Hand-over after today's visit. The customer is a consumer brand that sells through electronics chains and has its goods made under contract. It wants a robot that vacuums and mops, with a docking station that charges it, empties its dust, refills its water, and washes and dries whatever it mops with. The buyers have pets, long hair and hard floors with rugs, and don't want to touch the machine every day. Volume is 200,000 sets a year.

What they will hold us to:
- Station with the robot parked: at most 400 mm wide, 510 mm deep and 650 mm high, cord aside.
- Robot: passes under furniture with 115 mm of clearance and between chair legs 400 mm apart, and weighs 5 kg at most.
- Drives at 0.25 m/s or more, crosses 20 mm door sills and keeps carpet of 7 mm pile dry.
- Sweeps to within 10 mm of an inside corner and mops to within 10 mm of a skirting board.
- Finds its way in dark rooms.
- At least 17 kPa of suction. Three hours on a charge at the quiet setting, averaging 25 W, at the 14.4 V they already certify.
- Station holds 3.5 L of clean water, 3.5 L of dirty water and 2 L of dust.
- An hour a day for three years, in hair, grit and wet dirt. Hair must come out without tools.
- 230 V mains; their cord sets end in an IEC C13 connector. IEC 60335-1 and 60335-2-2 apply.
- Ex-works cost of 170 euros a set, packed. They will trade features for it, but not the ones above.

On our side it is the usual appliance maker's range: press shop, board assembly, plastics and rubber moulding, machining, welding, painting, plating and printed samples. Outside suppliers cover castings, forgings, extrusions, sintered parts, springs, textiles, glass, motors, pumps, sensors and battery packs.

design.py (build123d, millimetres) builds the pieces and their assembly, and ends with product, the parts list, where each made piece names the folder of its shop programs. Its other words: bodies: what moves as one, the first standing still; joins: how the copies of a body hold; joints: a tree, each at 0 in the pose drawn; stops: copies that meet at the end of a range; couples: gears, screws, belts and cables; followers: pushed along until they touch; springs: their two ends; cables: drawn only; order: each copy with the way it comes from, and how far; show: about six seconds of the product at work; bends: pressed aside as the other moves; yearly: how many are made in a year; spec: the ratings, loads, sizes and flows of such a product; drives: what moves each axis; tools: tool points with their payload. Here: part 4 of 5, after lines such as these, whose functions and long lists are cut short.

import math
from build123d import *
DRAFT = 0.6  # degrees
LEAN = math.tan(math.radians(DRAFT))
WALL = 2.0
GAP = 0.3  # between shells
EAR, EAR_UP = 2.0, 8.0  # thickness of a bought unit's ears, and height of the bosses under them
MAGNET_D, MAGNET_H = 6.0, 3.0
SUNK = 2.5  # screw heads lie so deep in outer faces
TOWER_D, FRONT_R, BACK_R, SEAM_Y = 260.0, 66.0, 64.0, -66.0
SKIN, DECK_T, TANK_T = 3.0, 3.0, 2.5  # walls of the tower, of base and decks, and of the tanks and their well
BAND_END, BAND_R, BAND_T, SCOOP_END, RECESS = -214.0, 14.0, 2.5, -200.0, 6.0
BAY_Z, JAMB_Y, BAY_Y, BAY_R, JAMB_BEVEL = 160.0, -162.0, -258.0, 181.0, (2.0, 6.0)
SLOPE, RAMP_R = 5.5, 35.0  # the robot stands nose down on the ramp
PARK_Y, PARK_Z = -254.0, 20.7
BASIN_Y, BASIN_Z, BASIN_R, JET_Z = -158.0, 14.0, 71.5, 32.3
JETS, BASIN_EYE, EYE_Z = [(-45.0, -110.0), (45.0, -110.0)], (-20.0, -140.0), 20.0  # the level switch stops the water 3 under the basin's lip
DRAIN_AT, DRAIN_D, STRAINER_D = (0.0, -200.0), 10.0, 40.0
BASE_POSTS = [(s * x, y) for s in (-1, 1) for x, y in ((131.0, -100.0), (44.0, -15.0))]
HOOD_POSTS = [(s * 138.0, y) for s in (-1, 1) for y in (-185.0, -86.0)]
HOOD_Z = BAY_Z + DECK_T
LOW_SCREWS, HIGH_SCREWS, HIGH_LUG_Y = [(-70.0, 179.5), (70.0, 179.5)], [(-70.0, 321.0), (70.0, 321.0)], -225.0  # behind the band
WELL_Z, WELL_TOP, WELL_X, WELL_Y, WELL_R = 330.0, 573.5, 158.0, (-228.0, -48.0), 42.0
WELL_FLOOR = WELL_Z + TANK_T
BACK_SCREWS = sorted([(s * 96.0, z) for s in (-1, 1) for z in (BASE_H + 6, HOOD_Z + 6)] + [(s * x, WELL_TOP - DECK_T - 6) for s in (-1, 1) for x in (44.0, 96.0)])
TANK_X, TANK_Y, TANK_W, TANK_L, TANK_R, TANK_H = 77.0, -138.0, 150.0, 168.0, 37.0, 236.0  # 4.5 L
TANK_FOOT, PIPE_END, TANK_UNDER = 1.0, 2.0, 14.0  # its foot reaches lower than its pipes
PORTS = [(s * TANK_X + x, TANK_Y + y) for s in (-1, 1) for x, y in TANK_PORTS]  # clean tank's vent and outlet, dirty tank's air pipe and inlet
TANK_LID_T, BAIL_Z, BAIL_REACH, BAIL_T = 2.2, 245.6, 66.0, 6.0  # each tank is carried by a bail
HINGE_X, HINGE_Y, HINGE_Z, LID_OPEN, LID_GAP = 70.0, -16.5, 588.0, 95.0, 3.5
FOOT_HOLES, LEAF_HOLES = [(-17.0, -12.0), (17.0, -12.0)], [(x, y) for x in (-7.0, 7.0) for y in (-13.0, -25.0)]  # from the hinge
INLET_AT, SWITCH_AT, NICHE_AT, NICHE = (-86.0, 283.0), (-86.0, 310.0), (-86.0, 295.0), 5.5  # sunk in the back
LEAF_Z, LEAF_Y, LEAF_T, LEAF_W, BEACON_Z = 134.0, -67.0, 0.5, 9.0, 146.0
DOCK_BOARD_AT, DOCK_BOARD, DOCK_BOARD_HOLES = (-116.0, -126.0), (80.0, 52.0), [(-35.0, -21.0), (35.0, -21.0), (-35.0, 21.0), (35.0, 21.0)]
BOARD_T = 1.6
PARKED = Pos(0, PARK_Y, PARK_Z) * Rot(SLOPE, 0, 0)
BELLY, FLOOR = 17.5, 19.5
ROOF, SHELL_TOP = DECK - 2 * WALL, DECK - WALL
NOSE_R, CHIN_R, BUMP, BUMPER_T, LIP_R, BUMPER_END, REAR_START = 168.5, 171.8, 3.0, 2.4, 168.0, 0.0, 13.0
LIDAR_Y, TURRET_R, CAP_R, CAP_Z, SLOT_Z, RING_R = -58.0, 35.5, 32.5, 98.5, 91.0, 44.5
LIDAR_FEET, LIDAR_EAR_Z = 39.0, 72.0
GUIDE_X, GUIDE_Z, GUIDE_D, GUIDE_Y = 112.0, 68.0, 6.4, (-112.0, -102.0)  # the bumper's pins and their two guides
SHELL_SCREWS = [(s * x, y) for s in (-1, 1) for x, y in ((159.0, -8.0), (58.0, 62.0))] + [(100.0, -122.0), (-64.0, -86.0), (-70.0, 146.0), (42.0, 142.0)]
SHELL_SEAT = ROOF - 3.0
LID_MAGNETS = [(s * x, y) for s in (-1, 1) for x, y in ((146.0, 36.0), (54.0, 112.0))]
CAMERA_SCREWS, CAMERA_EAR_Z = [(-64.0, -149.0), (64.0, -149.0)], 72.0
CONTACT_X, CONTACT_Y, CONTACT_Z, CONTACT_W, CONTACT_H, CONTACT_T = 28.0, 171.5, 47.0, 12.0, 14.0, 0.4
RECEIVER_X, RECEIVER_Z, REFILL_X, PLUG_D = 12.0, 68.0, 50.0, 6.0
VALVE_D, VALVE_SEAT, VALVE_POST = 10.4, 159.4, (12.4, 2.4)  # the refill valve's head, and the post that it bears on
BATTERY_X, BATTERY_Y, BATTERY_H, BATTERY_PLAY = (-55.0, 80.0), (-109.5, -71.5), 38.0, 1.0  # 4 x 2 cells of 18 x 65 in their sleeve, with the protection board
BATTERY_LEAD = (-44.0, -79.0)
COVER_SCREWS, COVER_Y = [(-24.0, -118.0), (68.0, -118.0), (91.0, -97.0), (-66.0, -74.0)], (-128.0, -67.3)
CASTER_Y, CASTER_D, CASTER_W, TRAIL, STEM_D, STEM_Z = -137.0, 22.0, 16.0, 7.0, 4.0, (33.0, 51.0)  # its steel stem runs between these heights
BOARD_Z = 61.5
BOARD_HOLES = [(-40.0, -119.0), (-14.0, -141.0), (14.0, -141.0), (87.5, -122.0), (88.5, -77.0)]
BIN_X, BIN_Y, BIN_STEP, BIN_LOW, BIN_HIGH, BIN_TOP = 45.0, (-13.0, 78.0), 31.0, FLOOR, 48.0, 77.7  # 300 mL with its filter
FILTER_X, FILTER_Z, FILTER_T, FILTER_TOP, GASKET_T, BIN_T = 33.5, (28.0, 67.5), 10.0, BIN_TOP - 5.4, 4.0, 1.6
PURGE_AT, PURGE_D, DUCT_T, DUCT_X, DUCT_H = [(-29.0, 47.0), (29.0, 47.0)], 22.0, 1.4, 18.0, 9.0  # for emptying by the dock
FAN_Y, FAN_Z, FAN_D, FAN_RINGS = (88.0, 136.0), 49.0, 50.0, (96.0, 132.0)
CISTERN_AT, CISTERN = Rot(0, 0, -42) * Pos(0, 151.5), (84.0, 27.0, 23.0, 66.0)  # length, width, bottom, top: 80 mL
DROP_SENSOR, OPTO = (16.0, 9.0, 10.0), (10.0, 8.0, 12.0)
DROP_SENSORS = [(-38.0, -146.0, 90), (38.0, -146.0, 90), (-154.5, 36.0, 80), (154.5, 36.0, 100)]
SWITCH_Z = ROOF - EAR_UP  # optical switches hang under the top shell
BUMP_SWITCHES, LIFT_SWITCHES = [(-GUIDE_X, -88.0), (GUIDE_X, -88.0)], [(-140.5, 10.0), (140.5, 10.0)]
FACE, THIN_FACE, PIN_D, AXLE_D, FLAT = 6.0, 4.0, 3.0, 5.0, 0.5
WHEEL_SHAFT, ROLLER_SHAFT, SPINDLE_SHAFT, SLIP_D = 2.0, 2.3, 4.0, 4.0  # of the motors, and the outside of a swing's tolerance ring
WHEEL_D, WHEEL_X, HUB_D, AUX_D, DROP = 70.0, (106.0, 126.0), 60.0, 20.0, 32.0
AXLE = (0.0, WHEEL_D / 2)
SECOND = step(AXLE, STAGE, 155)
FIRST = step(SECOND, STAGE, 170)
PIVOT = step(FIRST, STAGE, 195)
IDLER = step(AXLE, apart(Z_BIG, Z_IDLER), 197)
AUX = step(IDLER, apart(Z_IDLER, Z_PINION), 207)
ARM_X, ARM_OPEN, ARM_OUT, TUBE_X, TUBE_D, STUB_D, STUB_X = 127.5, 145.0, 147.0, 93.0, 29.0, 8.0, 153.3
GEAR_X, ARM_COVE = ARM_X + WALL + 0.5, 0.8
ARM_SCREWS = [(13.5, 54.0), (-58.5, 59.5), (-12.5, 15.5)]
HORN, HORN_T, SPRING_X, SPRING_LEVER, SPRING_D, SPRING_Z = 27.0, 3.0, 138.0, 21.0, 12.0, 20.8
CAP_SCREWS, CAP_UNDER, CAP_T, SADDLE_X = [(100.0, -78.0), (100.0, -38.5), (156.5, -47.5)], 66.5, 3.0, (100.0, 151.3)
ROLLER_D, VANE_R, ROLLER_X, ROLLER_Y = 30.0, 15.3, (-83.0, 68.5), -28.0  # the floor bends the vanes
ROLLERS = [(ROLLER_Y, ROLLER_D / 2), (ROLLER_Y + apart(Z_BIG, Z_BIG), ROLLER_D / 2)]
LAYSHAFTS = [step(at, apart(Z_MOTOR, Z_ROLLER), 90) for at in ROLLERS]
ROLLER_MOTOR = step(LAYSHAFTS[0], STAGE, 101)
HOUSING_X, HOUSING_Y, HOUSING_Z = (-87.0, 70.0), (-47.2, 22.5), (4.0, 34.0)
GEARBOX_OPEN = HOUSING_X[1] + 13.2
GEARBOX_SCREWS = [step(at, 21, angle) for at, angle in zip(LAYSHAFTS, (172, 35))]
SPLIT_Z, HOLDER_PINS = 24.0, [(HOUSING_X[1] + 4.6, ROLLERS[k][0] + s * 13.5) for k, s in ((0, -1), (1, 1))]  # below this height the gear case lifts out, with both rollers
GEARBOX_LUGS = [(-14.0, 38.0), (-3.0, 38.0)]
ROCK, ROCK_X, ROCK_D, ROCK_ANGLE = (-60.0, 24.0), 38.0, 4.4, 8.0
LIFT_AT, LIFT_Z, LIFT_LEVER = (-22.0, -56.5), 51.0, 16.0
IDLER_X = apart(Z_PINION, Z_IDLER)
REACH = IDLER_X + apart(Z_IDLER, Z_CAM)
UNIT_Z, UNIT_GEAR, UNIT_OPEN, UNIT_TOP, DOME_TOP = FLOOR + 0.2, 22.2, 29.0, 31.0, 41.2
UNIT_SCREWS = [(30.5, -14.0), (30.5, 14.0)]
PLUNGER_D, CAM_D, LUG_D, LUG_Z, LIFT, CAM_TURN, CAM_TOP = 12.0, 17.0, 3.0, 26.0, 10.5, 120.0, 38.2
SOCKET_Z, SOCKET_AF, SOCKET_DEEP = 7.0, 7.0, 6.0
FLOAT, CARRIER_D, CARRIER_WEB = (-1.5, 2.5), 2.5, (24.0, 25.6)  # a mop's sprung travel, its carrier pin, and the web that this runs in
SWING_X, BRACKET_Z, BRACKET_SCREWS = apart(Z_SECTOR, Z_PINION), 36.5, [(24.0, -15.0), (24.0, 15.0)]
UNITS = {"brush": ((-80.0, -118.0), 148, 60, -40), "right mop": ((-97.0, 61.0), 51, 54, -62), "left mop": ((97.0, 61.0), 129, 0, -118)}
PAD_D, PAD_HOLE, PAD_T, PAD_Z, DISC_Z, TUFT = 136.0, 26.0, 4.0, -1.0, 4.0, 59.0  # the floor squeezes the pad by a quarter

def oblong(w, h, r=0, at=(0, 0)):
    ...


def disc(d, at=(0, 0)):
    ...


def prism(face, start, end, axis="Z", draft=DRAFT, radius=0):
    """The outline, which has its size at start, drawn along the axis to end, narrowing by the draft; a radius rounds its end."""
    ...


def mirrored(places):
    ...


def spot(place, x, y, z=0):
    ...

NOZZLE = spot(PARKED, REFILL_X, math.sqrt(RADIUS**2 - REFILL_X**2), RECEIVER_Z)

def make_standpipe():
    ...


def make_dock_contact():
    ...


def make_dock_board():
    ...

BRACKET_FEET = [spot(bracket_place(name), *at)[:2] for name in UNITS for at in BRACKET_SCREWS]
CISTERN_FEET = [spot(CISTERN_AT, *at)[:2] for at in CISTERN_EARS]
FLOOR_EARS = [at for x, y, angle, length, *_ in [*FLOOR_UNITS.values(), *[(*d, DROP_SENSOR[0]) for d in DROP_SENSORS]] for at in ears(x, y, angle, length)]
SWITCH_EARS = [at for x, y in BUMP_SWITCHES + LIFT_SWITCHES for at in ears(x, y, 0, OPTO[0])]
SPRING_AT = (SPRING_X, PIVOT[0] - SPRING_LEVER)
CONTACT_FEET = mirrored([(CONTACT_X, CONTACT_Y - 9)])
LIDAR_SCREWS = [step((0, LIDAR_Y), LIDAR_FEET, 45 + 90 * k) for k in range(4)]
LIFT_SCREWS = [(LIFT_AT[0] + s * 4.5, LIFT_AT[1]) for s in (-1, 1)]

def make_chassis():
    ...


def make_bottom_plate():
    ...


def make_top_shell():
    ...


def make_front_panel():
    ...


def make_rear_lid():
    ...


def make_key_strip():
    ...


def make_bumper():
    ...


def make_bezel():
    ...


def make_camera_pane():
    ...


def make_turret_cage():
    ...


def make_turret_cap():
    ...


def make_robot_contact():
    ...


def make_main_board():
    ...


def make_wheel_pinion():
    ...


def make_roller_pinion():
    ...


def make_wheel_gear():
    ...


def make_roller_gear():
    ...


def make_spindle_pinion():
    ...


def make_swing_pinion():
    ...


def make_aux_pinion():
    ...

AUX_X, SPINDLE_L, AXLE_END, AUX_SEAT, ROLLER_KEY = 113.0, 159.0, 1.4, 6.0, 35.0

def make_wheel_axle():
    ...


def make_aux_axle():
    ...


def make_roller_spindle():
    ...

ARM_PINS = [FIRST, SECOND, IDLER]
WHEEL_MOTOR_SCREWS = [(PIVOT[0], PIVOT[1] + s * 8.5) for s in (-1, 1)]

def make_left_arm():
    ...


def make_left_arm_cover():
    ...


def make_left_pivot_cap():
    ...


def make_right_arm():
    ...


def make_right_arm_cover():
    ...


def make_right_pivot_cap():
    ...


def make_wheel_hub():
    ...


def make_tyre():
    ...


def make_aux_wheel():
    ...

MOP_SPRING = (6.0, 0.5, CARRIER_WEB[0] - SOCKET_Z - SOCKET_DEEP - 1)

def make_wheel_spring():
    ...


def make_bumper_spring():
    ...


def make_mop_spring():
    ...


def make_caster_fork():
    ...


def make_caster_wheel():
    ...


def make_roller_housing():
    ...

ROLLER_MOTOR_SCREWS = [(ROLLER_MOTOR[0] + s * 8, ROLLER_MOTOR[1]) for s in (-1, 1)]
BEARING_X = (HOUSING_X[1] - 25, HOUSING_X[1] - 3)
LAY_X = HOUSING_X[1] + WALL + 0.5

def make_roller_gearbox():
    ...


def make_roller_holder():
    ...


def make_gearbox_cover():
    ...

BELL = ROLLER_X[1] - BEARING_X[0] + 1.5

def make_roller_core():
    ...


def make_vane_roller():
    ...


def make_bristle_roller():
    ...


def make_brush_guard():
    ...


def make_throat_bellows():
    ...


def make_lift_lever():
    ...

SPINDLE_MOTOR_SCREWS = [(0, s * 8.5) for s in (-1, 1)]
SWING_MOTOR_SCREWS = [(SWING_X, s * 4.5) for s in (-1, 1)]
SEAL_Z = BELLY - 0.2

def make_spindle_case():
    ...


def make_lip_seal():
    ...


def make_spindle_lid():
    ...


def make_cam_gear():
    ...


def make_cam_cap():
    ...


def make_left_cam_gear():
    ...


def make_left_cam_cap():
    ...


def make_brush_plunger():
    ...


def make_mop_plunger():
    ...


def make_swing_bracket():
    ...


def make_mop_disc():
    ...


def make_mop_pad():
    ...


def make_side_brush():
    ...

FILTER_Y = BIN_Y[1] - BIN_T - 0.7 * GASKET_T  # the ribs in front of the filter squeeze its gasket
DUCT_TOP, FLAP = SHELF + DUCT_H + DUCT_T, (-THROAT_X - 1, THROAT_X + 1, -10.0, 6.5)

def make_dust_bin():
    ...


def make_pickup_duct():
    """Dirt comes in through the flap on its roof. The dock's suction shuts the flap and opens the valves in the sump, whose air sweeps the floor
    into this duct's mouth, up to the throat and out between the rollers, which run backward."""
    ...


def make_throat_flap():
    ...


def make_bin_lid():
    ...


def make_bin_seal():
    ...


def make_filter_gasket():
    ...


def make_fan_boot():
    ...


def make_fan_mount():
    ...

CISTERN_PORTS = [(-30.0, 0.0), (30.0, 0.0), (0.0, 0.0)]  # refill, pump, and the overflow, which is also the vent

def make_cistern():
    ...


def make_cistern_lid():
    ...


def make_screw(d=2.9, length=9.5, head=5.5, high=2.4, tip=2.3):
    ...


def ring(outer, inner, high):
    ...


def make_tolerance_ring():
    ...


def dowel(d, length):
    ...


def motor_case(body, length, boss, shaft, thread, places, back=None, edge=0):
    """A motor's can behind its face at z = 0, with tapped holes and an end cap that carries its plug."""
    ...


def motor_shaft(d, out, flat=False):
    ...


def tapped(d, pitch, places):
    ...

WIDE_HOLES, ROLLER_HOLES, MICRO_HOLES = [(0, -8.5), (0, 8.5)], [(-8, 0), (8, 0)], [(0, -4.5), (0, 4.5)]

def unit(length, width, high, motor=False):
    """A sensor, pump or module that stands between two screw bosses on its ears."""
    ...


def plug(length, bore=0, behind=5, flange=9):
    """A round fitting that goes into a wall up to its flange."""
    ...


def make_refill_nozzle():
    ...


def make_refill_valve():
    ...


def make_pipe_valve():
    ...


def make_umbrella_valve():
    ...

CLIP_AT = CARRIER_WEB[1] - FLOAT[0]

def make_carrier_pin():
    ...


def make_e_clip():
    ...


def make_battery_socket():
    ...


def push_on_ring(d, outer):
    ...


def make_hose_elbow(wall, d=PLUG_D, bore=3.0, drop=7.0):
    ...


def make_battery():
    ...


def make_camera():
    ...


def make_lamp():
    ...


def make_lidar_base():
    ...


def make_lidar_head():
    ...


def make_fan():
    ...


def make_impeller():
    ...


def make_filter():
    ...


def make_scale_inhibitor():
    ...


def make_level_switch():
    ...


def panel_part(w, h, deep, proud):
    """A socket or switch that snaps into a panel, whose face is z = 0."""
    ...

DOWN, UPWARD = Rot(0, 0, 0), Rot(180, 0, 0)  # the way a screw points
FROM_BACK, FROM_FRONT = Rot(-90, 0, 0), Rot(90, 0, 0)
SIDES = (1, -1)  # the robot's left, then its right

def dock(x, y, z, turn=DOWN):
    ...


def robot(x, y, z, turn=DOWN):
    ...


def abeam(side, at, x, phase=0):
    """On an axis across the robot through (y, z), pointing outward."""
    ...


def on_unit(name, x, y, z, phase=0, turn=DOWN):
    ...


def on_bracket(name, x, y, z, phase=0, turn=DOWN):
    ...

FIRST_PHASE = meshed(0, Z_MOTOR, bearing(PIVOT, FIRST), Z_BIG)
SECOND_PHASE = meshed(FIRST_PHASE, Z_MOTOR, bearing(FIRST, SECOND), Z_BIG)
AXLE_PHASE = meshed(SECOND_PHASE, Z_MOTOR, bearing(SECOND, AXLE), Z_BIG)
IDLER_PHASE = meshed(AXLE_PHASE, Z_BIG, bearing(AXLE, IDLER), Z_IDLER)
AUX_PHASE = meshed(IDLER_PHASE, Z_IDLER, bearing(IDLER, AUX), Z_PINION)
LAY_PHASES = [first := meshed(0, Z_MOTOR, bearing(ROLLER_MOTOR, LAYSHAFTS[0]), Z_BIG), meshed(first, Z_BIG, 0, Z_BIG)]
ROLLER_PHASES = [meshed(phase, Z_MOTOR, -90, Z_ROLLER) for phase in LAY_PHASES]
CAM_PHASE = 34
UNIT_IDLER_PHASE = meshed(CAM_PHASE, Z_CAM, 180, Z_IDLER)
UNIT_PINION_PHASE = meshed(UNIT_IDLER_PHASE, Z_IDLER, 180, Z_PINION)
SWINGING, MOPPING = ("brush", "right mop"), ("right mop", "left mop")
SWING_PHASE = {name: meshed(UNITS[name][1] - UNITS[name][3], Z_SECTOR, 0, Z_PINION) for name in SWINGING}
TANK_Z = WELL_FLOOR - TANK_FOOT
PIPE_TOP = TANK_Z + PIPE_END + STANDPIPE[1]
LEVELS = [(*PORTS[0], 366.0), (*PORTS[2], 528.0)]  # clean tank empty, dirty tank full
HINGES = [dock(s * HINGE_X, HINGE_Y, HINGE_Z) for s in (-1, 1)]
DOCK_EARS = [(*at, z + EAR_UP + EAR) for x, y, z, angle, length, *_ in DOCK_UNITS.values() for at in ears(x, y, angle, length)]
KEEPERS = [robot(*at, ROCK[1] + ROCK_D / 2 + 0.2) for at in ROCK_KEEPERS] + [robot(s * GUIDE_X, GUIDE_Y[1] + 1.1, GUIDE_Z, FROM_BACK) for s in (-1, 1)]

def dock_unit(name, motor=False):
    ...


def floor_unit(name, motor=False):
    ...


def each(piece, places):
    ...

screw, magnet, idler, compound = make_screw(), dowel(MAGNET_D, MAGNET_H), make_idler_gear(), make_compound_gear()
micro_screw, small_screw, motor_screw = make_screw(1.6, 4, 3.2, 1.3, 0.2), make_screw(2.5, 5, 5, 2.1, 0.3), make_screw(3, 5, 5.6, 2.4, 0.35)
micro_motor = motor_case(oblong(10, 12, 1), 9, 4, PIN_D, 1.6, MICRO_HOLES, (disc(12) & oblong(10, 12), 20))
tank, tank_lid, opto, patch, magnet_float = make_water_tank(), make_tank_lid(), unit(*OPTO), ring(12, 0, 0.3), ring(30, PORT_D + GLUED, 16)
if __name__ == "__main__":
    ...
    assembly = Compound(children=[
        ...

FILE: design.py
        dock(*PORTS[1], TANK_Z + TANK_UNDER + 10) * make_scale_inhibitor(),  # Scale inhibitor-1
        *each(make_standpipe(), [dock(*at, TANK_Z + PIPE_END) for at in (PORTS[0], *PORTS[2:])]),  # Standpipe
        dock(*PORTS[0], PIPE_TOP) * patch,  # Vent patch-2
        dock(*PORTS[2], PIPE_TOP) * make_pipe_valve(),  # Float valve-1
        dock(*PORTS[3], PIPE_TOP) * make_pipe_valve(),  # Duckbill valve-1
        *each(magnet_float, [dock(x, y, z - 8) for x, y, z in LEVELS]),  # Float
        *each(make_level_switch(), [dock(x, WELL_Y[1] - LEAN * (WELL_TOP - DECK_T - z), z, Rot(-90 - DRAFT, 0, 0)) for x, _, z in LEVELS]),  # Level switch
        *each(make_hose_elbow(DECK_T), [dock(*at, BASIN_Z) for at in JETS]),  # Hose elbow
        dock(*DRAIN_AT, BASIN_Z) * make_hose_elbow(DECK_T, DRAIN_D, 6.5, 8.4),  # Drain elbow-1
        dock(*BASIN_EYE, BASIN_Z - DECK_T) * plug(EYE_Z - BASIN_Z + DECK_T),  # Basin switch-1
        dock_unit("Dryer"),  # Dryer-1
        dock_unit("Water heater"),  # Water heater-1
        dock_unit("Water pump", True),  # Water pump-1
        dock_unit("Colour sensor"),  # Colour sensor-1
        dock_unit("Mains module"),  # Mains module-1
        dock_unit("Air pump", True),  # Air pump-1
        dock_unit("Detergent pump", True),  # Detergent pump-1
        dock(*DOCK_BOARD_AT, HOOD_Z + EAR_UP) * make_dock_board(),  # Dock board-1
        *each(make_dock_contact(), [dock(s * CONTACT_X, LEAF_Y, LEAF_Z) for s in (-1, 1)]),  # Dock contact
        dock(0, BAY_Y + BAY_R + DECK_T, BEACON_Z, FROM_FRONT) * plug(DECK_T),  # Beacon-1
        dock(0, BAY_Y + BAY_R + DECK_T, NOZZLE[2], FROM_FRONT) * plug(DECK_T),  # Infrared link-1
        dock(REFILL_X, -79.7, NOZZLE[2], FROM_FRONT) * make_refill_nozzle(),  # Refill nozzle-1
        dock(INLET_AT[0], -NICHE, INLET_AT[1], FROM_BACK) * panel_part(27, 19.5, 16, 0),  # Mains inlet-1
        dock(SWITCH_AT[0], -NICHE, SWITCH_AT[1], FROM_BACK) * panel_part(19, 12.7, 11, 3),  # Mains switch-1
        *each(screw, [dock(*at) for at in DOCK_EARS]),  # Unit screw
        *each(screw, [dock(*at, HOOD_Z) for at in BASE_POSTS]),  # Roof screw
        *each(ring(8, 2.9, 1), [dock(*at, WELL_FLOOR) for at in HOOD_POSTS]),  # Sealing washer
        *each(screw, [dock(*at, WELL_FLOOR + 1) for at in HOOD_POSTS]),  # Well screw
        *each(screw, [dock(x, y, z, FROM_FRONT) for y, places in ((RECESS - TOWER_D, LOW_SCREWS), (HIGH_LUG_Y - SKIN, HIGH_SCREWS)) for x, z in places]),  # Front screw
        *each(screw, [dock(x, -SUNK, z, FROM_BACK) for x, z in BACK_SCREWS]),  # Back screw
        *each(screw, [dock(DOCK_BOARD_AT[0] + x, DOCK_BOARD_AT[1] + y, HOOD_Z + EAR_UP + BOARD_T) for x, y in DOCK_BOARD_HOLES]),  # Dock board screw
        *each(screw, [dock(s * CONTACT_X, LEAF_Y + LEAF_T, LEAF_Z, FROM_BACK) for s in (-1, 1)]),  # Leaf screw
        *each(make_screw(3, 10, 5.6, 2.4, 0.35), [at * dock(*hole, WELL_TOP - DECK_T - HINGE_Z, UPWARD) for at in HINGES for hole in FOOT_HOLES]),  # Foot screw
        *each(screw, [at * dock(*hole, -10, UPWARD) for at in HINGES for hole in LEAF_HOLES]),  # Lid screw
        # robot: shells
        PARKED * make_chassis(),  # Chassis-1
        PARKED * make_top_shell(),  # Top shell-1
        PARKED * make_front_panel(),  # Front panel-1
        PARKED * make_rear_lid(),  # Rear lid-1
        PARKED * make_key_strip(),  # Key strip-1
        PARKED * make_bumper(),  # Bumper-1
        PARKED * make_bezel(),  # Bezel-1
        *each(make_bumper_spring(), [robot(s * GUIDE_X, GUIDE_Y[0] - 13, GUIDE_Z, FROM_BACK) for s in (-1, 1)]),  # Bumper spring
        robot(0, LIDAR_Y, 0) * make_turret_cage(),  # Turret cage-1
        robot(0, LIDAR_Y, 0) * make_turret_cap(),  # Turret cap-1
        PARKED * make_bottom_plate(),  # Bottom plate-1
        *each(magnet, [robot(*at, SHELL_TOP - k * MAGNET_H) for k in (2, 1) for at in LID_MAGNETS]),  # Lid magnet
        # robot: electrics and sensors
        PARKED * make_battery(),  # Battery-1
        *each(prism(oblong(30, 18), 0, 1.5, draft=0), [robot(x, sum(BATTERY_Y) / 2, BELLY + BATTERY_H + BATTERY_PLAY, UPWARD) for x in (-15, 50)]),  # Battery cushion
        robot(*BATTERY_LEAD, BELLY + BATTERY_H) * make_battery_socket(),  # Battery socket-1
        robot(0, 0, BOARD_Z) * make_main_board(),  # Main board-1
        robot(0, LIDAR_Y, 0) * make_lidar_base(),  # Lidar base-1
        robot(0, LIDAR_Y, 0, Rot(0, 0, 45)) * make_lidar_head(),  # Lidar head-1
        PARKED * make_camera(),  # Camera-1
        PARKED * make_camera_pane(),  # Camera window-1
        PARKED * make_lamp(),  # Lamp-1
        *each(unit(*DROP_SENSOR), [robot(x, y, FLOOR, Rot(0, 0, a)) for x, y, a in DROP_SENSORS]),  # Drop sensor
        floor_unit("Carpet sensor"),  # Carpet sensor-1
        floor_unit("Speaker"),  # Speaker-1
        floor_unit("Wall sensor"),  # Wall sensor-1
        *[floor_unit(f"{use} home switch") for use in ("Brush", "Mop")],  # Home switch
        *each(opto, [robot(*at, ROOF, UPWARD) for at in BUMP_SWITCHES]),  # Bump switch
        *each(opto, [robot(*at, ROOF, UPWARD) for at in LIFT_SWITCHES]),  # Wheel drop switch
        *each(plug(2.3), [robot(s * RECEIVER_X, 171.9, RECEIVER_Z, FROM_BACK) for s in (-1, 1)]),  # Infrared receiver
        robot(0, 172.6, RECEIVER_Z, FROM_BACK) * plug(2.2),  # Infrared emitter-1
        *each(make_robot_contact(), [robot(*at, CONTACT_Z) for at in CONTACT_FEET]),  # Robot contact
        # robot: air and water
        PARKED * make_dust_bin(),  # Dust bin-1
        PARKED * make_pickup_duct(),  # Pickup duct-1
        robot(0, 0, DUCT_TOP) * make_throat_flap(),  # Throat flap-1
        *each(make_umbrella_valve(), [robot(*at, BIN_LOW + BIN_T) for at in PURGE_AT]),  # Purge valve
        PARKED * make_bin_lid(),  # Bin lid-1
        PARKED * make_bin_seal(),  # Bin seal-1
        PARKED * make_filter(),  # Filter-1
        robot(0, FILTER_Y - LEAN * FILTER_TOP + GASKET_T, 0, Rot(90 - DRAFT, 0, 0)) * make_filter_gasket(),  # Filter gasket-1
        PARKED * make_fan_boot(),  # Fan boot-1
        robot(0, FAN_Y[1] + WALL, FAN_Z, FROM_FRONT) * make_fan_mount(),  # Fan mount-1
        robot(0, FAN_Y[0], FAN_Z, FROM_BACK) * make_fan(),  # Fan-1
        robot(0, FAN_Y[0], FAN_Z, FROM_BACK) * make_impeller(),  # Fan impeller-1
        PARKED * CISTERN_AT * make_cistern(),  # Water tank-1
        PARKED * CISTERN_AT * make_cistern_lid(),  # Water tank lid-1
        *each(make_hose_elbow(WALL), [PARKED * CISTERN_AT * dock(*at, CISTERN[3], UPWARD) for at in CISTERN_PORTS]),  # Tank elbow
        floor_unit("Mop pump", True),  # Mop pump-1
        robot(REFILL_X, VALVE_SEAT - 0.2, RECEIVER_Z, FROM_BACK) * make_refill_valve(),  # Refill valve-1
        # robot: wheels, left then right
        PARKED * make_left_arm(),  # Left arm-1
        PARKED * make_right_arm(),  # Right arm-1
        PARKED * make_left_arm_cover(),  # Left arm cover-1
        PARKED * make_right_arm_cover(),  # Right arm cover-1
        PARKED * make_left_pivot_cap(),  # Left pivot cap-1
        PARKED * make_right_pivot_cap(),  # Right pivot cap-1
        *each(make_wheel_spring(), [robot(s * SPRING_AT[0], SPRING_AT[1], SPRING_Z) for s in SIDES]),  # Wheel spring
        *each(motor_case(disc(24.4), 31, 6, WHEEL_SHAFT, 3, WIDE_HOLES, (disc(22), 7), edge=1), [abeam(s, PIVOT, ARM_X) for s in SIDES]),  # Wheel motor
        *each(motor_shaft(WHEEL_SHAFT, 17), [abeam(s, PIVOT, ARM_X) for s in SIDES]),  # Wheel rotor
        *each(make_wheel_pinion(), [abeam(s, PIVOT, ARM_OPEN - 5) for s in SIDES]),  # Wheel pinion
        *each(compound, [abeam(s, FIRST, GEAR_X + THIN_FACE + GAP, FIRST_PHASE) for s in SIDES]),  # First gear
        *each(compound, [abeam(s, SECOND, GEAR_X, SECOND_PHASE) for s in SIDES]),  # Second gear
        *each(make_wheel_gear(), [abeam(s, AXLE, GEAR_X, AXLE_PHASE) for s in SIDES]),  # Wheel gear
        *each(idler, [abeam(s, IDLER, GEAR_X, IDLER_PHASE) for s in SIDES]),  # Aux idler
        *each(make_aux_pinion(), [abeam(s, AUX, GEAR_X, AUX_PHASE) for s in SIDES]),  # Aux pinion
        *each(dowel(PIN_D, 18), [abeam(s, at, ARM_X + 0.7) for s in SIDES for at in ARM_PINS]),  # Arm pin
        *each(ring(8, AXLE_D + 0.04, 4), [abeam(s, AXLE, x) for s in SIDES for x in (GEAR_X - 4.15, ARM_OPEN - 4)]),  # Axle bush
        *each(make_wheel_axle(), [abeam(s, AXLE, WHEEL_X[0] - AXLE_END, AXLE_PHASE) for s in SIDES]),  # Wheel axle
        *each(make_wheel_hub(), [abeam(s, AXLE, WHEEL_X[0], AXLE_PHASE) for s in SIDES]),  # Wheel hub
        *each(make_tyre(), [abeam(s, AXLE, WHEEL_X[0], AXLE_PHASE) for s in SIDES]),  # Tyre
        *each(push_on_ring(PIN_D, 9.7), [abeam(s, AUX, AUX_X, AUX_PHASE) for s in SIDES]),  # Aux ring
        *each(make_aux_axle(), [abeam(s, AUX, AUX_X - AXLE_END, AUX_PHASE) for s in SIDES]),  # Aux axle
        *each(make_aux_wheel(), [abeam(s, AUX, AUX_X, AUX_PHASE) for s in SIDES]),  # Aux wheel
        robot(0, CASTER_Y, 0) * make_caster_fork(),  # Caster fork-1
        robot(0, CASTER_Y, 23.4) * dowel(STEM_D, 30),  # Caster stem-1
        robot(0, CASTER_Y, STEM_Z[1] + 0.7) * push_on_ring(STEM_D, 9.7),  # Caster ring-1
        abeam(1, (CASTER_Y + TRAIL, CASTER_D / 2), 0) * make_caster_wheel(),  # Caster wheel-1
        abeam(1, (CASTER_Y + TRAIL, CASTER_D / 2), -10) * dowel(PIN_D, 20),  # Caster pin-1
        # robot: rollers, front then rear
        PARKED * make_roller_housing(),  # Roller housing-1
        PARKED * make_roller_gearbox(),  # Roller gearbox-1
        PARKED * make_roller_holder(),  # Roller holder-1
        *each(dowel(PIN_D, 18), [robot(*at, SPLIT_Z - 8.8) for at in HOLDER_PINS]),  # Holder pin
        PARKED * make_gearbox_cover(),  # Gearbox cover-1
        PARKED * make_brush_guard(),  # Brush guard-1
        PARKED * make_throat_bellows(),  # Throat bellows-1
        abeam(1, ROLLER_MOTOR, HOUSING_X[1]) * motor_case(disc(27.7), 32.6, 8, ROLLER_SHAFT, 2.5, ROLLER_HOLES, (disc(22), 7)),  # Roller motor-1
        abeam(1, ROLLER_MOTOR, HOUSING_X[1]) * motor_shaft(ROLLER_SHAFT, 12.7),  # Roller rotor-1
        abeam(1, ROLLER_MOTOR, GEARBOX_OPEN - 5) * make_roller_pinion(),  # Roller pinion-1
        *each(compound, [abeam(1, at, LAY_X, phase) for at, phase in zip(LAYSHAFTS, LAY_PHASES)]),  # Lay gear
        *each(dowel(PIN_D, 14), [abeam(1, at, HOUSING_X[1] + 0.55) for at in LAYSHAFTS]),  # Lay pin
        *each(make_roller_gear(), [abeam(1, at, LAY_X, phase) for at, phase in zip(ROLLERS, ROLLER_PHASES)]),  # Roller gear
        *each(ring(11, 7, 5), [abeam(1, at, x) for at in ROLLERS for x in BEARING_X]),  # Bearing outer ring
        *each(ring(6.9, AXLE_D, 5), [abeam(1, at, x) for at in ROLLERS for x in BEARING_X]),  # Bearing inner ring
        *each(ring(11, AXLE_D, 1), [abeam(1, at, BEARING_X[0] - 1) for at in ROLLERS]),  # Felt seal
        *each(make_roller_spindle(), [abeam(1, at, LAY_X + FACE, phase) * UPWARD for at, phase in zip(ROLLERS, ROLLER_PHASES)]),  # Roller spindle
        *each(make_roller_core(), [abeam(1, at, ROLLER_X[1] - BELL, phase) * UPWARD for at, phase in zip(ROLLERS, ROLLER_PHASES)]),  # Roller core
        abeam(1, ROLLERS[0], ROLLER_X[1], ROLLER_PHASES[0]) * UPWARD * make_bristle_roller(),  # Bristle roller-1
        abeam(1, ROLLERS[1], ROLLER_X[1], ROLLER_PHASES[1]) * UPWARD * make_vane_roller(),  # Vane roller-1
        robot(*LIFT_AT, LIFT_Z - WALL, Rot(0, 0, 90)) * micro_motor,  # Lift motor-1
        robot(*LIFT_AT, LIFT_Z - WALL, Rot(0, 0, 180)) * motor_shaft(PIN_D, 9.7, True),  # Lift shaft-1
        robot(*LIFT_AT, LIFT_Z + 1.6, Rot(0, 0, 180)) * make_lift_lever(),  # Lift lever-1
        # robot: side brush, right mop, left mop
        *each(make_spindle_case(), [on_unit(u, 0, 0, 0) for u in UNITS]),  # Spindle case
        *each(make_spindle_lid(), [on_unit(u, 0, 0, 0) for u in UNITS]),  # Spindle lid
        *each(motor_case(disc(25), 19, 7, SPINDLE_SHAFT, 3, WIDE_HOLES, (disc(24.4), 25)), [on_unit(u, 0, 0, UNIT_TOP, 0, UPWARD) for u in UNITS]),  # Spindle motor
        *each(motor_shaft(SPINDLE_SHAFT, 8.7, True), [on_unit(u, 0, 0, UNIT_TOP, UNIT_PINION_PHASE, UPWARD) for u in UNITS]),  # Spindle motor shaft
        *each(make_spindle_pinion(), [on_unit(u, 0, 0, UNIT_GEAR, UNIT_PINION_PHASE) for u in UNITS]),  # Spindle pinion
        *each(idler, [on_unit(u, IDLER_X, 0, UNIT_GEAR, UNIT_IDLER_PHASE) for u in UNITS]),  # Spindle idler
        *each(dowel(PIN_D, 10), [on_unit(u, IDLER_X, 0, UNIT_Z + 0.6) for u in UNITS]),  # Idler pin
        *each(make_cam_gear(), [on_unit(u, REACH, 0, 0, CAM_PHASE) for u in SWINGING]),  # Cam gear
        *each(make_cam_cap(), [on_unit(u, REACH, 0, 0, CAM_PHASE) for u in SWINGING]),  # Cam cap
        on_unit("left mop", REACH, 0, 0, CAM_PHASE) * make_left_cam_gear(),  # Left cam gear-1
        on_unit("left mop", REACH, 0, 0, CAM_PHASE) * make_left_cam_cap(),  # Left cam cap-1
        on_unit("brush", REACH, 0, 0, CAM_PHASE) * make_brush_plunger(),  # Brush plunger-1
        *each(make_mop_plunger(), [on_unit(u, REACH, 0, 0, CAM_PHASE) for u in MOPPING]),  # Mop plunger
        *each(make_lip_seal(), [on_unit(u, REACH, 0, SEAL_Z) for u in UNITS]),  # Lip seal
        *each(make_swing_bracket(), [on_bracket(u, 0, 0, 0) for u in UNITS]),  # Swing bracket
        *each(micro_motor, [on_bracket(u, SWING_X, 0, BRACKET_Z + WALL, 0, UPWARD) for u in SWINGING]),  # Swing motor
        *each(motor_shaft(PIN_D, 9.7), [on_bracket(u, SWING_X, 0, BRACKET_Z + WALL, SWING_PHASE[u], UPWARD) for u in SWINGING]),  # Swing shaft
        *each(make_tolerance_ring(), [on_bracket(u, SWING_X, 0, UNIT_OPEN + 0.3) for u in SWINGING]),  # Tolerance ring
        *each(make_swing_pinion(), [on_bracket(u, SWING_X, 0, UNIT_OPEN - 0.2, SWING_PHASE[u]) for u in SWINGING]),  # Swing pinion
        on_unit("brush", REACH, 0, 0, CAM_PHASE) * make_side_brush(),  # Side brush-1
        *each(make_mop_disc(), [on_unit(u, REACH, 0, 0, CAM_PHASE) for u in MOPPING]),  # Mop disc
        *each(make_mop_pad(), [on_unit(u, REACH, 0, PAD_Z) for u in MOPPING]),  # Mop pad
        *each(ring(PAD_D - 12, 80, DISC_Z - PAD_Z - PAD_T), [on_unit(u, REACH, 0, PAD_Z + PAD_T) for u in MOPPING]),  # Pad fastener
        *each(make_carrier_pin(), [on_unit(u, REACH, 0, 0) for u in MOPPING]),  # Carrier pin
        *each(make_e_clip(), [on_unit(u, REACH, 0, CLIP_AT, CAM_PHASE + 90) for u in MOPPING]),  # Carrier clip
        *each(make_mop_spring(), [on_unit(u, REACH, 0, CARRIER_WEB[0] - MOP_SPRING[2]) for u in MOPPING]),  # Mop spring
        *each(dowel(4, MAGNET_H), [on_unit(u, REACH, 0, SOCKET_Z + SOCKET_DEEP - MAGNET_H) for u in MOPPING]),  # Disc magnet
        # robot: screws
        *each(screw, [robot(*at, SHELL_SEAT) for at in SHELL_SCREWS]),  # Shell screw
        *each(screw, [robot(*at, CAP_UNDER + CAP_T) for at in mirrored(CAP_SCREWS)]),  # Cap screw
        *each(screw, [abeam(s, at, ARM_OUT) for s in SIDES for at in ARM_SCREWS]),  # Arm screw
        *each(screw, [robot(*at, BRACKET_Z + WALL) for at in BRACKET_FEET]),  # Bracket screw
        *each(screw, [on_unit(u, *at, UNIT_TOP) for u in UNITS for at in UNIT_SCREWS]),  # Case screw
        *each(screw, [robot(*at, FLOOR + EAR_UP + EAR) for at in FLOOR_EARS]),  # Sensor screw
        *each(screw, [robot(*at, SWITCH_Z - EAR, UPWARD) for at in SWITCH_EARS]),  # Switch screw
        *each(screw, [robot(*at, BELLY - WALL + SUNK, UPWARD) for at in COVER_SCREWS]),  # Cover screw
        *each(screw, [robot(*at, BOARD_Z + BOARD_T) for at in BOARD_HOLES]),  # Board screw
        *each(screw, [robot(*at, CAMERA_EAR_Z - 2 - EAR, UPWARD) for at in CAMERA_SCREWS]),  # Camera screw
        *each(screw, [robot(*at, LIDAR_EAR_Z - EAR, UPWARD) for at in LIDAR_SCREWS]),  # Lidar screw
        *each(screw, [robot(*at, CISTERN[3] + WALL) for at in CISTERN_FEET]),  # Tank screw
        *each(screw, [robot(*at, CONTACT_Z + CONTACT_T) for at in CONTACT_FEET]),  # Contact screw
        *each(screw, [abeam(1, at, HOUSING_X[1] + WALL) for at in GEARBOX_LUGS] + [abeam(1, at, GEARBOX_OPEN + WALL) for at in GEARBOX_SCREWS]),  # Gearbox screw
        *each(ring(12, 3.2, 1), KEEPERS),  # Keeper washer
        *each(screw, [at * Pos(0, 0, 1) for at in KEEPERS]),  # Keeper screw
        *each(motor_screw, [abeam(s, at, ARM_X + WALL) for s in SIDES for at in WHEEL_MOTOR_SCREWS]),  # Wheel motor screw
        *each(motor_screw, [on_unit(u, *at, UNIT_OPEN, 0, UPWARD) for u in UNITS for at in SPINDLE_MOTOR_SCREWS]),  # Spindle motor screw
        *each(small_screw, [abeam(1, at, HOUSING_X[1] + WALL) for at in ROLLER_MOTOR_SCREWS]),  # Roller motor screw
        *each(micro_screw, [on_bracket(u, *at, BRACKET_Z, 0, UPWARD) for u in SWINGING for at in SWING_MOTOR_SCREWS]),  # Swing motor screw
        *each(micro_screw, [robot(*at, LIFT_Z) for at in LIFT_SCREWS]),  # Lift motor screw
    ])

# ================================================================ the product
BLACK, DARK, WHITE, STEEL = "#2e2e30 plastic", "#1c1c1e plastic", "#e8e6df plastic", "stainless steel"
POM = "acetal (POM)"
UP, AFT, LEFT = [[round(v, 6) for v in (Rot(SLOPE, 0, 0) * Pos(*way)).position] for way in ((0, 0, 1), (0, 1, 0), (1, 0, 0))]
BELOW, AHEAD, RIGHT = [[-v for v in way] for way in (UP, AFT, LEFT)]
TOP, BOTTOM, BACK, FRONT = [0, 0, 1], [0, 0, -1], [0, 1, 0], [0, -1, 0]


def at(x, y, z):
    return [round(v, 3) for v in spot(PARKED, x, y, z)]


def made(material, finish, *names, folder=None, **words):
    return {name: {"folder": folder or name.lower().replace(" ", "_"), "material": material, "finish": finish, **words} for name in names}


def bought(what, grams, finish, *names, **words):
    return {name: {"bought": what, "grams": grams, "finish": finish, **words} for name in names}


def standard(what, *names):
    return {name: {"bought": what} for name in names}


def copies(name, first, last=None):
    return [f"{name}-{k}" for k in range(first if last else 1, (last or first) + 1)]


def nth(k, *names):
    return [f"{name}-{k}" for name in names]


def put(names, way=UP, travel=120, **words):
    return {"put": [names] if isinstance(names, str) else names, "from": way, "travel": travel, **words}


def group(name, first, *steps):
    return {"group": name, "steps": [{"put": [first]}, *steps]}


def hinge(name, on, where, axis, **words):
    return {"name": name, "type": "hinge", "on": on, "moves": name, "at": where, "axis": axis, **words}


def geared(follows, drive, ratio, wheel, driver):
    return {"follows": follows, "drive": drive, "ratio": ratio, "between": [wheel, driver]}


pieces = {
    **made("ABS V0", BLACK, "Tower shell", "Back cover", "Bay roof", "Bay wall", "Tank well", "Motor shroud", "Bottom plate"),
    **made("ABS", BLACK, "Duct cover", "Ramp", "Washboard", "Drain strainer", "Dock lid", "Bag door", "Tank lid", "Tank bail"),
    **made("foam", "#232325 plastic", "Mouth gasket", "Filter gasket"),
    **made("ABS", "#a39e92 paint", "Front band"),
    **made("ABS", "#b9c4c9 plastic", "Clean tank", folder="water_tank"),
    **made("ABS", "#55585c plastic", "Dirty tank", folder="water_tank"),
    **made("ABS", WHITE, "Standpipe"),
    **made("PP", WHITE, "Detergent box", "Detergent lid", "Water tank lid"),
    **made("PP", WHITE, "Water tank", folder="cistern"),
    **made("silicone", "#6f7275 plastic", "Throat bellows", "Fan boot", "Fan mount"),
    **made("rubber EPDM", "black rubber", "Motor mount", "Tank seal", "Door seal", "Bin seal", "Throat flap"),
    **made("PC", "#f4f4f0 plastic", "Light guide"),
    **made("phosphor bronze", "gold", "Dock contact", flexible=True),
    **made("phosphor bronze", "gold", "Robot contact"),
    **made("FR4", "#1d6b3a plastic", "Dock board", "Main board"),
    **made("PC-ABS V0", BLACK, "Chassis", "Dock base", "Turret cage"),
    **made("ABS", BLACK, "Front panel", "Rear lid", "Bumper", "Turret cap"),
    **made("ABS", DARK, "Top shell", "Bezel", "Roller housing", "Roller gearbox", "Roller holder", "Gearbox cover", "Swing bracket", "Spindle case", "Mop disc"),
    **made("ABS", "#5a5c60 plastic", "Brush guard"),
    **made("silicone", "#232325 plastic", "Key strip"),
    **made("PC", "#151517 plastic", "Camera window"),
    **made("PC", "clear", "Dust bin", "Bin lid", "Pickup duct"),
    **made("PA6-GF30", DARK, "Left arm", "Right arm", "Left arm cover", "Right arm cover", "Left pivot cap", "Right pivot cap", "Brush plunger", "Mop plunger", "Wheel hub", "Second gear"),
    **made("PA6", DARK, "Aux wheel", "Caster wheel", "Caster fork"),
    **made(POM, DARK, "Spindle lid"),
    **made(POM, WHITE, "Wheel pinion", "Roller pinion", "Aux pinion", "Roller gear", "Cam gear", "Cam cap", "Left cam gear", "Left cam cap"),
    **made("sintered steel", "blackened steel", "Wheel gear", "Spindle pinion", "Swing pinion", "Lift lever"),
    **made("aluminium 6063-T6", "aluminium", "Roller core"),
    **made(POM, WHITE, "First gear", "Lay gear", folder="compound_gear"),
    **made(POM, WHITE, "Aux idler", "Spindle idler", folder="idler_gear"),
    **made("TPE", "black rubber", "Tyre"),
    **made("TPU", "#38383a plastic", "Bristle roller"),

    **made("TPU", "#e08a2c plastic", "Vane roller"),
    **made("TPU", "#77797b plastic", "Side brush"),
    **made("stainless steel 304", STEEL, "Wheel axle", "Aux axle", "Roller spindle", "Bumper spring", "Mop spring"),
    **made("spring steel", "blackened steel", "Wheel spring"),
    **made("fabric", "#b8bcc4 plastic", "Mop pad"),
    **standard("TAPPING 2.9x9.5", *[f"{use} screw" for use in "Unit,Roof,Well,Front,Back,Dock board,Leaf,Lid,Shell,Cap,Arm,Bracket,Case,Sensor,Switch,Cover,Board,Camera,Lidar,Tank,Contact,Gearbox,Keeper".split(",")]),
    **standard("ISO7045 M3x10", "Foot screw"),
    # the motors' screws come with a thread-locking patch
    **standard("ISO7045 M3x5", "Wheel motor screw", "Spindle motor screw"),
    **standard("ISO7045 M2.5x5", "Roller motor screw"),
    **standard("ISO7045 M1.6x4", "Swing motor screw", "Lift motor screw"),
    **standard("MAGNET 6x3", "Band magnet", "Lid magnet"),
    **standard("MAGNET 4x3", "Disc magnet"),
    **standard("ISO2338 3x18", "Arm pin"),
    **standard("DIN6799 1.9", "Carrier clip"),
    **standard("ISO2338 3x14", "Lay pin"),
    **standard("ISO2338 3x10", "Idler pin"),
    **bought("pin 3 x 20, knurled at one end", 1.1, STEEL, "Caster pin"),
    **bought("pin 3 x 18, knurled at one end", 1, STEEL, "Holder pin"),
    **bought("pin 3 x 10, knurled at one end", 0.55, STEEL, "Bail pin"),
    **bought("pin 4 x 30, knurled at one end", 2.9, STEEL, "Caster stem"),
    **bought("push-on retaining ring for a shaft of 4, 9.7 across", 0.15, STEEL, "Caster ring"),
    **bought("headed pin 2.5 x 15 with a groove, magnetic stainless steel", 0.8, STEEL, "Carrier pin", material="stainless steel 430"),
    **bought("tolerance ring 3 x 4 x 5 of corrugated spring strip, slips at 0.09 N m", 0.06, STEEL, "Tolerance ring", flexible=True),
    **bought("sealing washer 2.9 x 8 x 1, EPDM", 0.06, "black rubber", "Sealing washer", material="rubber EPDM"),
    **bought("self-adhesive closed-cell foam tape 3 x 6", 3, "#232325 plastic", "Well tape", material="foam"),
    **bought("self-adhesive foam pad 30 x 18 x 1.5", 0.1, "#232325 plastic", "Battery cushion", material="foam"),
    **bought("silicone umbrella valve 22 mm, opens at 4 kPa", 0.5, "#6f7275 plastic", "Purge valve", material="silicone"),
    **bought("silicone bung 22 mm with pull tab", 3, "#6f7275 plastic", "Detergent bung", material="silicone"),
    **bought("float shut-off valve with a foam screen, for a pipe of 12", 3, WHITE, "Float valve"),
    **bought("duckbill check valve in a cage, for a pipe of 12", 3, WHITE, "Duckbill valve"),
    **bought("push-on retaining ring for a shaft of 3, 9.7 across", 0.15, STEEL, "Aux ring"),
    **bought("vent patch 12 mm, PTFE on a weldable backing", 0.05, WHITE, "Vent patch"),
    **standard("BEARING 685", "Bearing outer ring", "Bearing inner ring"),
    **bought("hook-and-loop ring 124 x 80, with a self-adhesive hook half", 4, "#232325 plastic", "Pad fastener", material="fabric"),
    **bought("wide washer 3.2 x 12 x 1", 0.8, "zinc steel", "Keeper washer"),
    **bought("sintered bronze bush 5 x 8 x 4", 0.9, "bronze", "Axle bush"),
    **bought("felt ring 5 x 11 x 1", 0.1, "#d8d2c0 plastic", "Felt seal", material="felt"),
    **bought("lip seal 12 x 19 x 3, NBR", 0.8, "black rubber", "Lip seal", material="rubber NBR"),
    **bought("brushed motor RS-370, 14.4 V 10 W, 4500 rpm, with knurled shaft, Hall encoder and suppression capacitors", 68, "zinc steel", "Wheel motor", threads=tapped(3, 0.5, WIDE_HOLES)),
    **bought("brushed motor RS-370, 14.4 V 10 W, 4500 rpm, with knurled shaft, Hall encoder and suppression capacitors", 0.6, STEEL, "Wheel rotor"),
    **bought("brushed motor RS-365, 14.4 V 15 W, 10000 rpm, with knurled shaft, Hall encoder and suppression capacitors", 72, "zinc steel", "Roller motor", threads=tapped(2.5, 0.45, ROLLER_HOLES)),
    **bought("brushed motor RS-365, 14.4 V 15 W, 10000 rpm, with knurled shaft, Hall encoder and suppression capacitors", 0.5, STEEL, "Roller rotor"),
    **bought("brushless gear motor 25 mm, 44 long, 16:1, 14.4 V 7 W, with driver and Hall encoder", 85, "zinc steel", "Spindle motor", threads=tapped(3, 0.5, WIDE_HOLES)),
    **bought("brushless gear motor 25 mm, 44 long, 16:1, 14.4 V 7 W, with driver and Hall encoder", 1.5, STEEL, "Spindle motor shaft"),
    **bought("gear motor N20, 298:1, 12 V 1 W, with two-channel Hall encoder and suppression capacitors", 12, "brass", "Swing motor", "Lift motor", threads=tapped(1.6, 0.35, MICRO_HOLES)),
    **bought("gear motor N20, 298:1, 12 V 1 W, with two-channel Hall encoder and suppression capacitors", 1, STEEL, "Swing shaft", "Lift shaft"),
    **bought("360 degree lidar, 5 V 2 W, with belt motor and index encoder", 110, DARK, "Lidar base"),
    **bought("360 degree lidar, 5 V 2 W, with belt motor and index encoder", 55, "#101012 plastic", "Lidar head"),
    **bought("brushless motor with suction fan, 14.4 V 70 W, 19 kPa, with driver and Hall encoder", 165, DARK, "Fan"),
    **bought("brushless motor with suction fan, 14.4 V 70 W, 19 kPa, with driver and Hall encoder", 25, "aluminium", "Fan impeller"),
    **bought("lithium-ion battery 14.4 V 6.8 Ah, 4S2P 18650, with protection board and thermistor", 416, "#e2571e plastic", "Battery"),
    **bought("blade socket for the battery, four ways, 10 A", 1, DARK, "Battery socket"),
    **bought("colour camera module with two line lasers, quad-core application processor, 512 MB, eMMC and Wi-Fi, 5 V 2 W", 48, "#141416 plastic", "Camera"),
    **bought("white LED lamp 5 V 0.3 W", 0.3, "#fffbe0 plastic", "Lamp"),
    **bought("infrared drop sensor 3.3 V", 3, DARK, "Drop sensor"),
    **bought("ultrasonic carpet sensor 3.3 V", 5, DARK, "Carpet sensor"),
    **bought("infrared distance sensor 3.3 V", 5, DARK, "Wall sensor"),
    **bought("reflective optical switch 3.3 V", 1.5, DARK, "Bump switch", "Wheel drop switch", "Home switch"),
    **bought("infrared receiver 38 kHz 3.3 V", 0.6, "#101012 plastic", "Infrared receiver"),
    **bought("infrared LED 3.3 V 50 mA", 0.6, "#101012 plastic", "Infrared emitter"),
    **bought("infrared transceiver 38 kHz 3.3 V", 0.6, "#101012 plastic", "Infrared link"),
    **bought("optical level switch 3.3 V", 1, WHITE, "Basin switch"),
    **bought("plunger switch 6 mm, 3.3 V", 0.6, DARK, "Bag switch"),
    **bought("speaker 8 ohm 2 W", 14, DARK, "Speaker"),
    **bought("peristaltic pump 12 V 2 W, two channels", 45, WHITE, "Mop pump"),
    **bought("check valve 6 mm", 0.6, DARK, "Detergent valve"),
    **bought("check valve 6 mm with a funnel mouth, ABS", 0.8, DARK, "Refill valve"),
    **bought("pleated filter E11, 86 x 51 x 10", 16, "#f2f0e8 plastic", "Filter"),
    **bought("concealed torque hinge 0.5 N m, with a stop at 95 degrees", 32, "zinc steel", "Hinge foot", threads=[{"male": False, "d": 3, "pitch": 0.5, "from": [x, y, WELL_TOP - HINGE_Z], "to": [x, y, WELL_TOP - HINGE_Z + 9]} for x, y in FOOT_HOLES]),
    **bought("concealed torque hinge 0.5 N m, with a stop at 95 degrees", 12, "zinc steel", "Hinge leaf"),
    **bought("suction motor 230 V 600 W, with thermal cut-out", 1150, "zinc steel", "Suction motor"),
    **bought("corrugated hose 30 mm bore", 60, "#55585c plastic", "Dust hose", material="TPE"),
    **bought("dust bag with card collar and handle, for a room of 3.2 L", 35, "#f2f0e8 plastic", "Dust bag", material="fabric"),
    **bought("drying blower 20 V with PTC heater 40 W, thermistor and thermal fuse", 150, DARK, "Dryer"),
    **bought("flow heater 230 V 800 W with thermostat and thermal fuse", 280, STEEL, "Water heater"),
    **bought("diaphragm water pump 20 V 6 W with two-way solenoid valve", 170, WHITE, "Water pump"),
    **bought("diaphragm air pump 20 V 10 W", 220, WHITE, "Air pump"),
    **bought("peristaltic pump 20 V 2 W", 60, WHITE, "Detergent pump"),
    **bought("in-line colour sensor 3.3 V", 10, DARK, "Colour sensor"),
    **bought("scale inhibitor cartridge, with an O-ring in its socket", 60, WHITE, "Scale inhibitor"),
    **bought("enclosed power supply 230 V to 20 V 6 A, with an 8 A fuse and two mains relays", 380, "#8d9094 plastic", "Mains module"),
    **bought("IEC 60320 C14 inlet, snap-in", 14, DARK, "Mains inlet"),
    **bought("rocker switch 250 V 10 A, snap-in", 5, DARK, "Mains switch"),
    **bought("infrared beacon 3.3 V", 0.6, "#101012 plastic", "Beacon"),
    **bought("white LED 3.3 V 20 mA", 0.2, "#fffbe0 plastic", "Status LED"),
    **bought("silicone bellows nozzle 6 mm, 5 mm of stroke", 0.6, "#6f7275 plastic", "Refill nozzle", material="silicone"),
    **bought("silicone socket 12 mm with hose barb", 2.5, "#6f7275 plastic", "Tank socket", material="silicone"),
    **bought("silicone socket 6 mm with hose barb", 1.2, "#6f7275 plastic", "Detergent socket", material="silicone"),
    **bought("tank outlet valve 12 mm with silver-ion insert", 5, WHITE, "Tank valve"),
    **bought("magnet float in a cage, for a pipe of 12", 6, WHITE, "Float"),
    **bought("flanged hose elbow 6 mm, ABS", 0.6, WHITE, "Hose elbow"),
    **bought("flanged hose elbow 10 mm, ABS", 1.3, WHITE, "Drain elbow"),
    **bought("flanged hose elbow 6 mm, PP", 0.5, WHITE, "Tank elbow"),
    **bought("reed switch with adhesive pad", 1.5, WHITE, "Level switch"),
}

bodies = {
    "dock": [],
    "dock lid": ["Dock lid-1", *copies("Hinge leaf", 2), *copies("Lid screw", 8)],
    **{f"{use} bail": [f"Tank bail-{k}", *copies("Bail pin", 2 * k - 1, 2 * k)] for k, use in ((1, "clean"), (2, "dirty"))},
    "robot": [
        *nth(1, "Chassis", "Top shell", "Front panel", "Rear lid", "Key strip", "Turret cage", "Turret cap", "Bottom plate", "Battery", "Battery socket", "Main board", "Lidar base", "Camera", "Camera window", "Lamp", "Carpet sensor", "Speaker", "Wall sensor"),
        *nth(1, "Infrared emitter", "Pickup duct", "Throat flap", "Dust bin", "Bin lid", "Bin seal", "Filter", "Filter gasket", "Fan boot", "Fan mount", "Fan", "Water tank", "Water tank lid", "Mop pump", "Refill valve", "Left pivot cap", "Right pivot cap", "Lift motor"),
        *[c for name, count in (("Lid magnet", 8), ("Tank elbow", 3), ("Purge valve", 2), ("Battery cushion", 2), ("Home switch", 2), ("Drop sensor", 4), ("Bump switch", 2), ("Wheel drop switch", 2), ("Infrared receiver", 2), ("Robot contact", 2), ("Wheel spring", 2), ("Bumper spring", 2), ("Swing bracket", 3), ("Swing motor", 2), ("Keeper washer", 2)) for c in copies(name, count)],
        *[c for use, count in (("Shell", 8), ("Cap", 6), ("Bracket", 6), ("Sensor", 20), ("Switch", 8), ("Cover", 4), ("Board", 5), ("Camera", 2), ("Lidar", 4), ("Tank", 2), ("Contact", 2), ("Keeper", 2), ("Swing motor", 4), ("Lift motor", 2)) for c in copies(f"{use} screw", count)],
    ],
    "bumper": ["Bumper-1", "Bezel-1", *copies("Keeper washer", 3, 4), *copies("Keeper screw", 3, 4)],
    "lidar": ["Lidar head-1"],
    "fan": ["Fan impeller-1"],
    "caster swivel": ["Caster fork-1", "Caster pin-1", "Caster stem-1", "Caster ring-1"],
    "caster wheel": ["Caster wheel-1"],
    "roller lift": [*nth(1, "Roller housing", "Roller gearbox", "Roller holder", "Gearbox cover", "Brush guard", "Throat bellows", "Roller motor"), *copies("Holder pin", 2), *copies("Lay pin", 2), *copies("Bearing outer ring", 4), *copies("Felt seal", 2), *copies("Gearbox screw", 4), *copies("Roller motor screw", 2)],
    "lift lever": ["Lift shaft-1", "Lift lever-1"],
    "roller rotor": ["Roller rotor-1", "Roller pinion-1"],
    "front lay gear": ["Lay gear-1"],
    "rear lay gear": ["Lay gear-2"],
    "front roller": [*nth(1, "Bristle roller", "Roller core", "Roller spindle", "Roller gear"), *copies("Bearing inner ring", 1, 2)],
    "rear roller": ["Vane roller-1", "Roller core-2", "Roller spindle-2", "Roller gear-2", *copies("Bearing inner ring", 3, 4)],
}

joins = [
    ["Duct cover-1", "Dock base-1", "weld"], ["Ramp-1", "Dock base-1", "rests"], ["Washboard-1", "Dock base-1", "rests"], ["Drain strainer-1", "Dock base-1", "rests"],
    ["Well tape-1", "Tank well-1", "glue"], ["Bag switch-1", "Tower shell-1", "glue"], ["Detergent bung-1", "Detergent box-1", "press"], ["Infrared link-1", "Bay wall-1", "glue"],
    ["Float valve-1", "Standpipe-2", "glue"], ["Duckbill valve-1", "Standpipe-3", "glue"],
    ["Mouth gasket-1", "Dock base-1", "glue"], *[[c, "Tank well-1", "glue"] for c in copies("Level switch", 2)], ["Light guide-1", "Tower shell-1", "glue"], ["Status LED-1", "Light guide-1", "glue"],
    *[[c, "Tower shell-1", "glue"] for c in copies("Band magnet", 4)], *[[c, "Front band-1", "glue"] for c in copies("Band magnet", 5, 8)],
    *[[f"Band magnet-{k}", f"Band magnet-{k + 4}", "magnet"] for k in range(1, 5)],
    ["Door seal-1", "Bag door-1", "glue"], ["Door seal-1", "Tower shell-1", "press"], ["Dust bag-1", "Tower shell-1", "press"],
    ["Dust hose-1", "Dock base-1", "press"], ["Dust hose-1", "Tower shell-1", "press"],
    ["Detergent lid-1", "Detergent box-1", "weld"], ["Detergent valve-1", "Detergent lid-1", "weld"], ["Detergent valve-1", "Detergent socket-1", "press"], ["Detergent socket-1", "Tower shell-1", "press"],
    *[[f"Vent patch-{k}", on, "weld"] for k, on in enumerate(nth(1, "Detergent lid", "Standpipe"), 1)],
    *[[c, "Suction motor-1", "press"] for c in copies("Motor mount", 2)],
    *[[c, "Tank well-1", "press"] for c in copies("Tank socket", 3)],
    *[j for k, tank in ((1, "Clean tank-1"), (2, "Dirty tank-1")) for j in ([f"Tank seal-{k}", f"Tank lid-{k}", "glue"], [f"Tank seal-{k}", tank, "press"], [tank, "Tank well-1", "rests"])],
    ["Tank valve-1", "Clean tank-1", "glue"], ["Scale inhibitor-1", "Tank valve-1", "press"], ["Standpipe-1", "Clean tank-1", "glue"], *[[c, "Dirty tank-1", "glue"] for c in copies("Standpipe", 2, 3)], *[[*nth(k, "Float", "Standpipe"), "glue"] for k in (1, 2)],
    *[[f"Bail pin-{k}", f"Tank bail-{(k + 1) // 2}", "press"] for k in range(1, 5)], *[[c, "Dock base-1", "glue"] for c in (*copies("Hose elbow", 2), "Drain elbow-1", "Basin switch-1")],
    ["Beacon-1", "Bay wall-1", "glue"], ["Refill nozzle-1", "Bay wall-1", "press"], ["Mains inlet-1", "Back cover-1", "snap"], ["Mains switch-1", "Back cover-1", "snap"],
    ["Front panel-1", "Top shell-1", "snap"], ["Bezel-1", "Bumper-1", "weld"], ["Turret cap-1", "Turret cage-1", "weld"],
    *[[c, "Top shell-1", "glue"] for c in copies("Lid magnet", 4)], *[[c, "Rear lid-1", "glue"] for c in copies("Lid magnet", 5, 8)],
    *[[f"Lid magnet-{k}", f"Lid magnet-{k + 4}", "magnet"] for k in range(1, 5)],
    ["Camera window-1", "Camera-1", "glue"], ["Lamp-1", "Camera-1", "glue"],
    *[[c, "Chassis-1", "glue"] for c in (*copies("Infrared receiver", 2), "Infrared emitter-1", "Refill valve-1", "Battery socket-1", *copies("Battery cushion", 2))],
    ["Dust bin-1", "Chassis-1", "rests"], ["Bin seal-1", "Bin lid-1", "glue"], ["Bin seal-1", "Dust bin-1", "press"], ["Filter gasket-1", "Filter-1", "glue"], ["Fan boot-1", "Fan-1", "press"], ["Fan mount-1", "Fan-1", "press"], ["Water tank lid-1", "Water tank-1", "weld"],
    *[[c, "Water tank lid-1", "weld"] for c in copies("Tank elbow", 3)], ["Pickup duct-1", "Dust bin-1", "weld"], ["Throat flap-1", "Pickup duct-1", "glue"], *[[c, "Dust bin-1", "press"] for c in copies("Purge valve", 2)],
    ["Caster pin-1", "Caster fork-1", "snap"], ["Caster stem-1", "Caster fork-1", "press"], ["Caster ring-1", "Caster stem-1", "press"], ["Lift lever-1", "Lift shaft-1", "glue"], ["Roller pinion-1", "Roller rotor-1", "press"],
    ["Brush guard-1", "Roller housing-1", "snap"], ["Side brush-1", "Brush plunger-1", "snap"], ["Throat bellows-1", "Roller housing-1", "press"],
    *[[c, "Roller holder-1", "press"] for c in (*copies("Bearing outer ring", 4), *copies("Felt seal", 2), *copies("Holder pin", 2))],
    *[[c, f"Roller spindle-{k}", "press"] for k in (1, 2) for c in (f"Roller gear-{k}", *copies("Bearing inner ring", 2 * k - 1, 2 * k))],
    *[j for k, sleeve in enumerate(nth(1, "Bristle roller", "Vane roller"), 1) for j in ([sleeve, f"Roller core-{k}", "overmould"], [sleeve, f"Roller spindle-{k}", "press"])],
]

DRIVE_OUT, LEVER_TURN, BAIL_TURN = 396.0, 15.0, 180.5
OUTSIDE, RAISED = {"undock.slide": DRIVE_OUT}, {"right mop lift": CAM_TURN, "left mop lift": -CAM_TURN, "right mop float": FLOAT[0], "left mop float": FLOAT[0], "lift lever": LEVER_TURN}
joints = [
    hinge("dock lid", "dock", [0, HINGE_Y, HINGE_Z], [-1, 0, 0], range=[0, LID_OPEN], holds_by=["Hinge foot-1", "Hinge leaf-1"]),
    *[hinge(f"{use} bail", "dock", [s * TANK_X, TANK_Y, TANK_Z + BAIL_Z], FRONT, range=[0, BAIL_TURN], after={"dock lid": 90}, holds_by="hand") for s, use in ((-1, "clean"), (1, "dirty"))],
    {"name": "undock", "type": "turn-slide", "on": "dock", "moves": "robot", "at": at(0, *AXLE), "axis": [0, -DRIVE_OUT, 0.2 - PARK_Z], "about": [-1, 0, 0], "range": {"slide": [0, DRIVE_OUT], "turn": [0, SLOPE]}, "after": {**RAISED, **OUTSIDE}, "lifts_off": True, "comes_out": True, "lifted": True},
    {"name": "bumper", "type": "slide", "on": "robot", "moves": "bumper", "at": at(GUIDE_X, GUIDE_Y[0], GUIDE_Z), "axis": AFT, "range": [0, BUMP]},
    hinge("lidar", "robot", at(0, LIDAR_Y, 70), UP),
    hinge("fan", "robot", at(0, FAN_Y[0] + 22, FAN_Z), AFT),
    hinge("caster swivel", "robot", at(0, CASTER_Y, sum(STEM_Z) / 2), UP),
    hinge("caster wheel", "caster swivel", at(0, CASTER_Y + TRAIL, CASTER_D / 2), LEFT),
    hinge("roller lift", "robot", at(0, *ROCK), LEFT, range=[0, ROCK_ANGLE + 1]),
    hinge("lift lever", "robot", at(*LIFT_AT, LIFT_Z - 5), UP, range=[0, LEVER_TURN]),
    *[hinge(name, "roller lift", at(HOUSING_X[1], *where), LEFT) for name, where in (("front roller", ROLLERS[0]), ("rear roller", ROLLERS[1]), ("front lay gear", LAYSHAFTS[0]), ("rear lay gear", LAYSHAFTS[1]), ("roller rotor", ROLLER_MOTOR))],
]
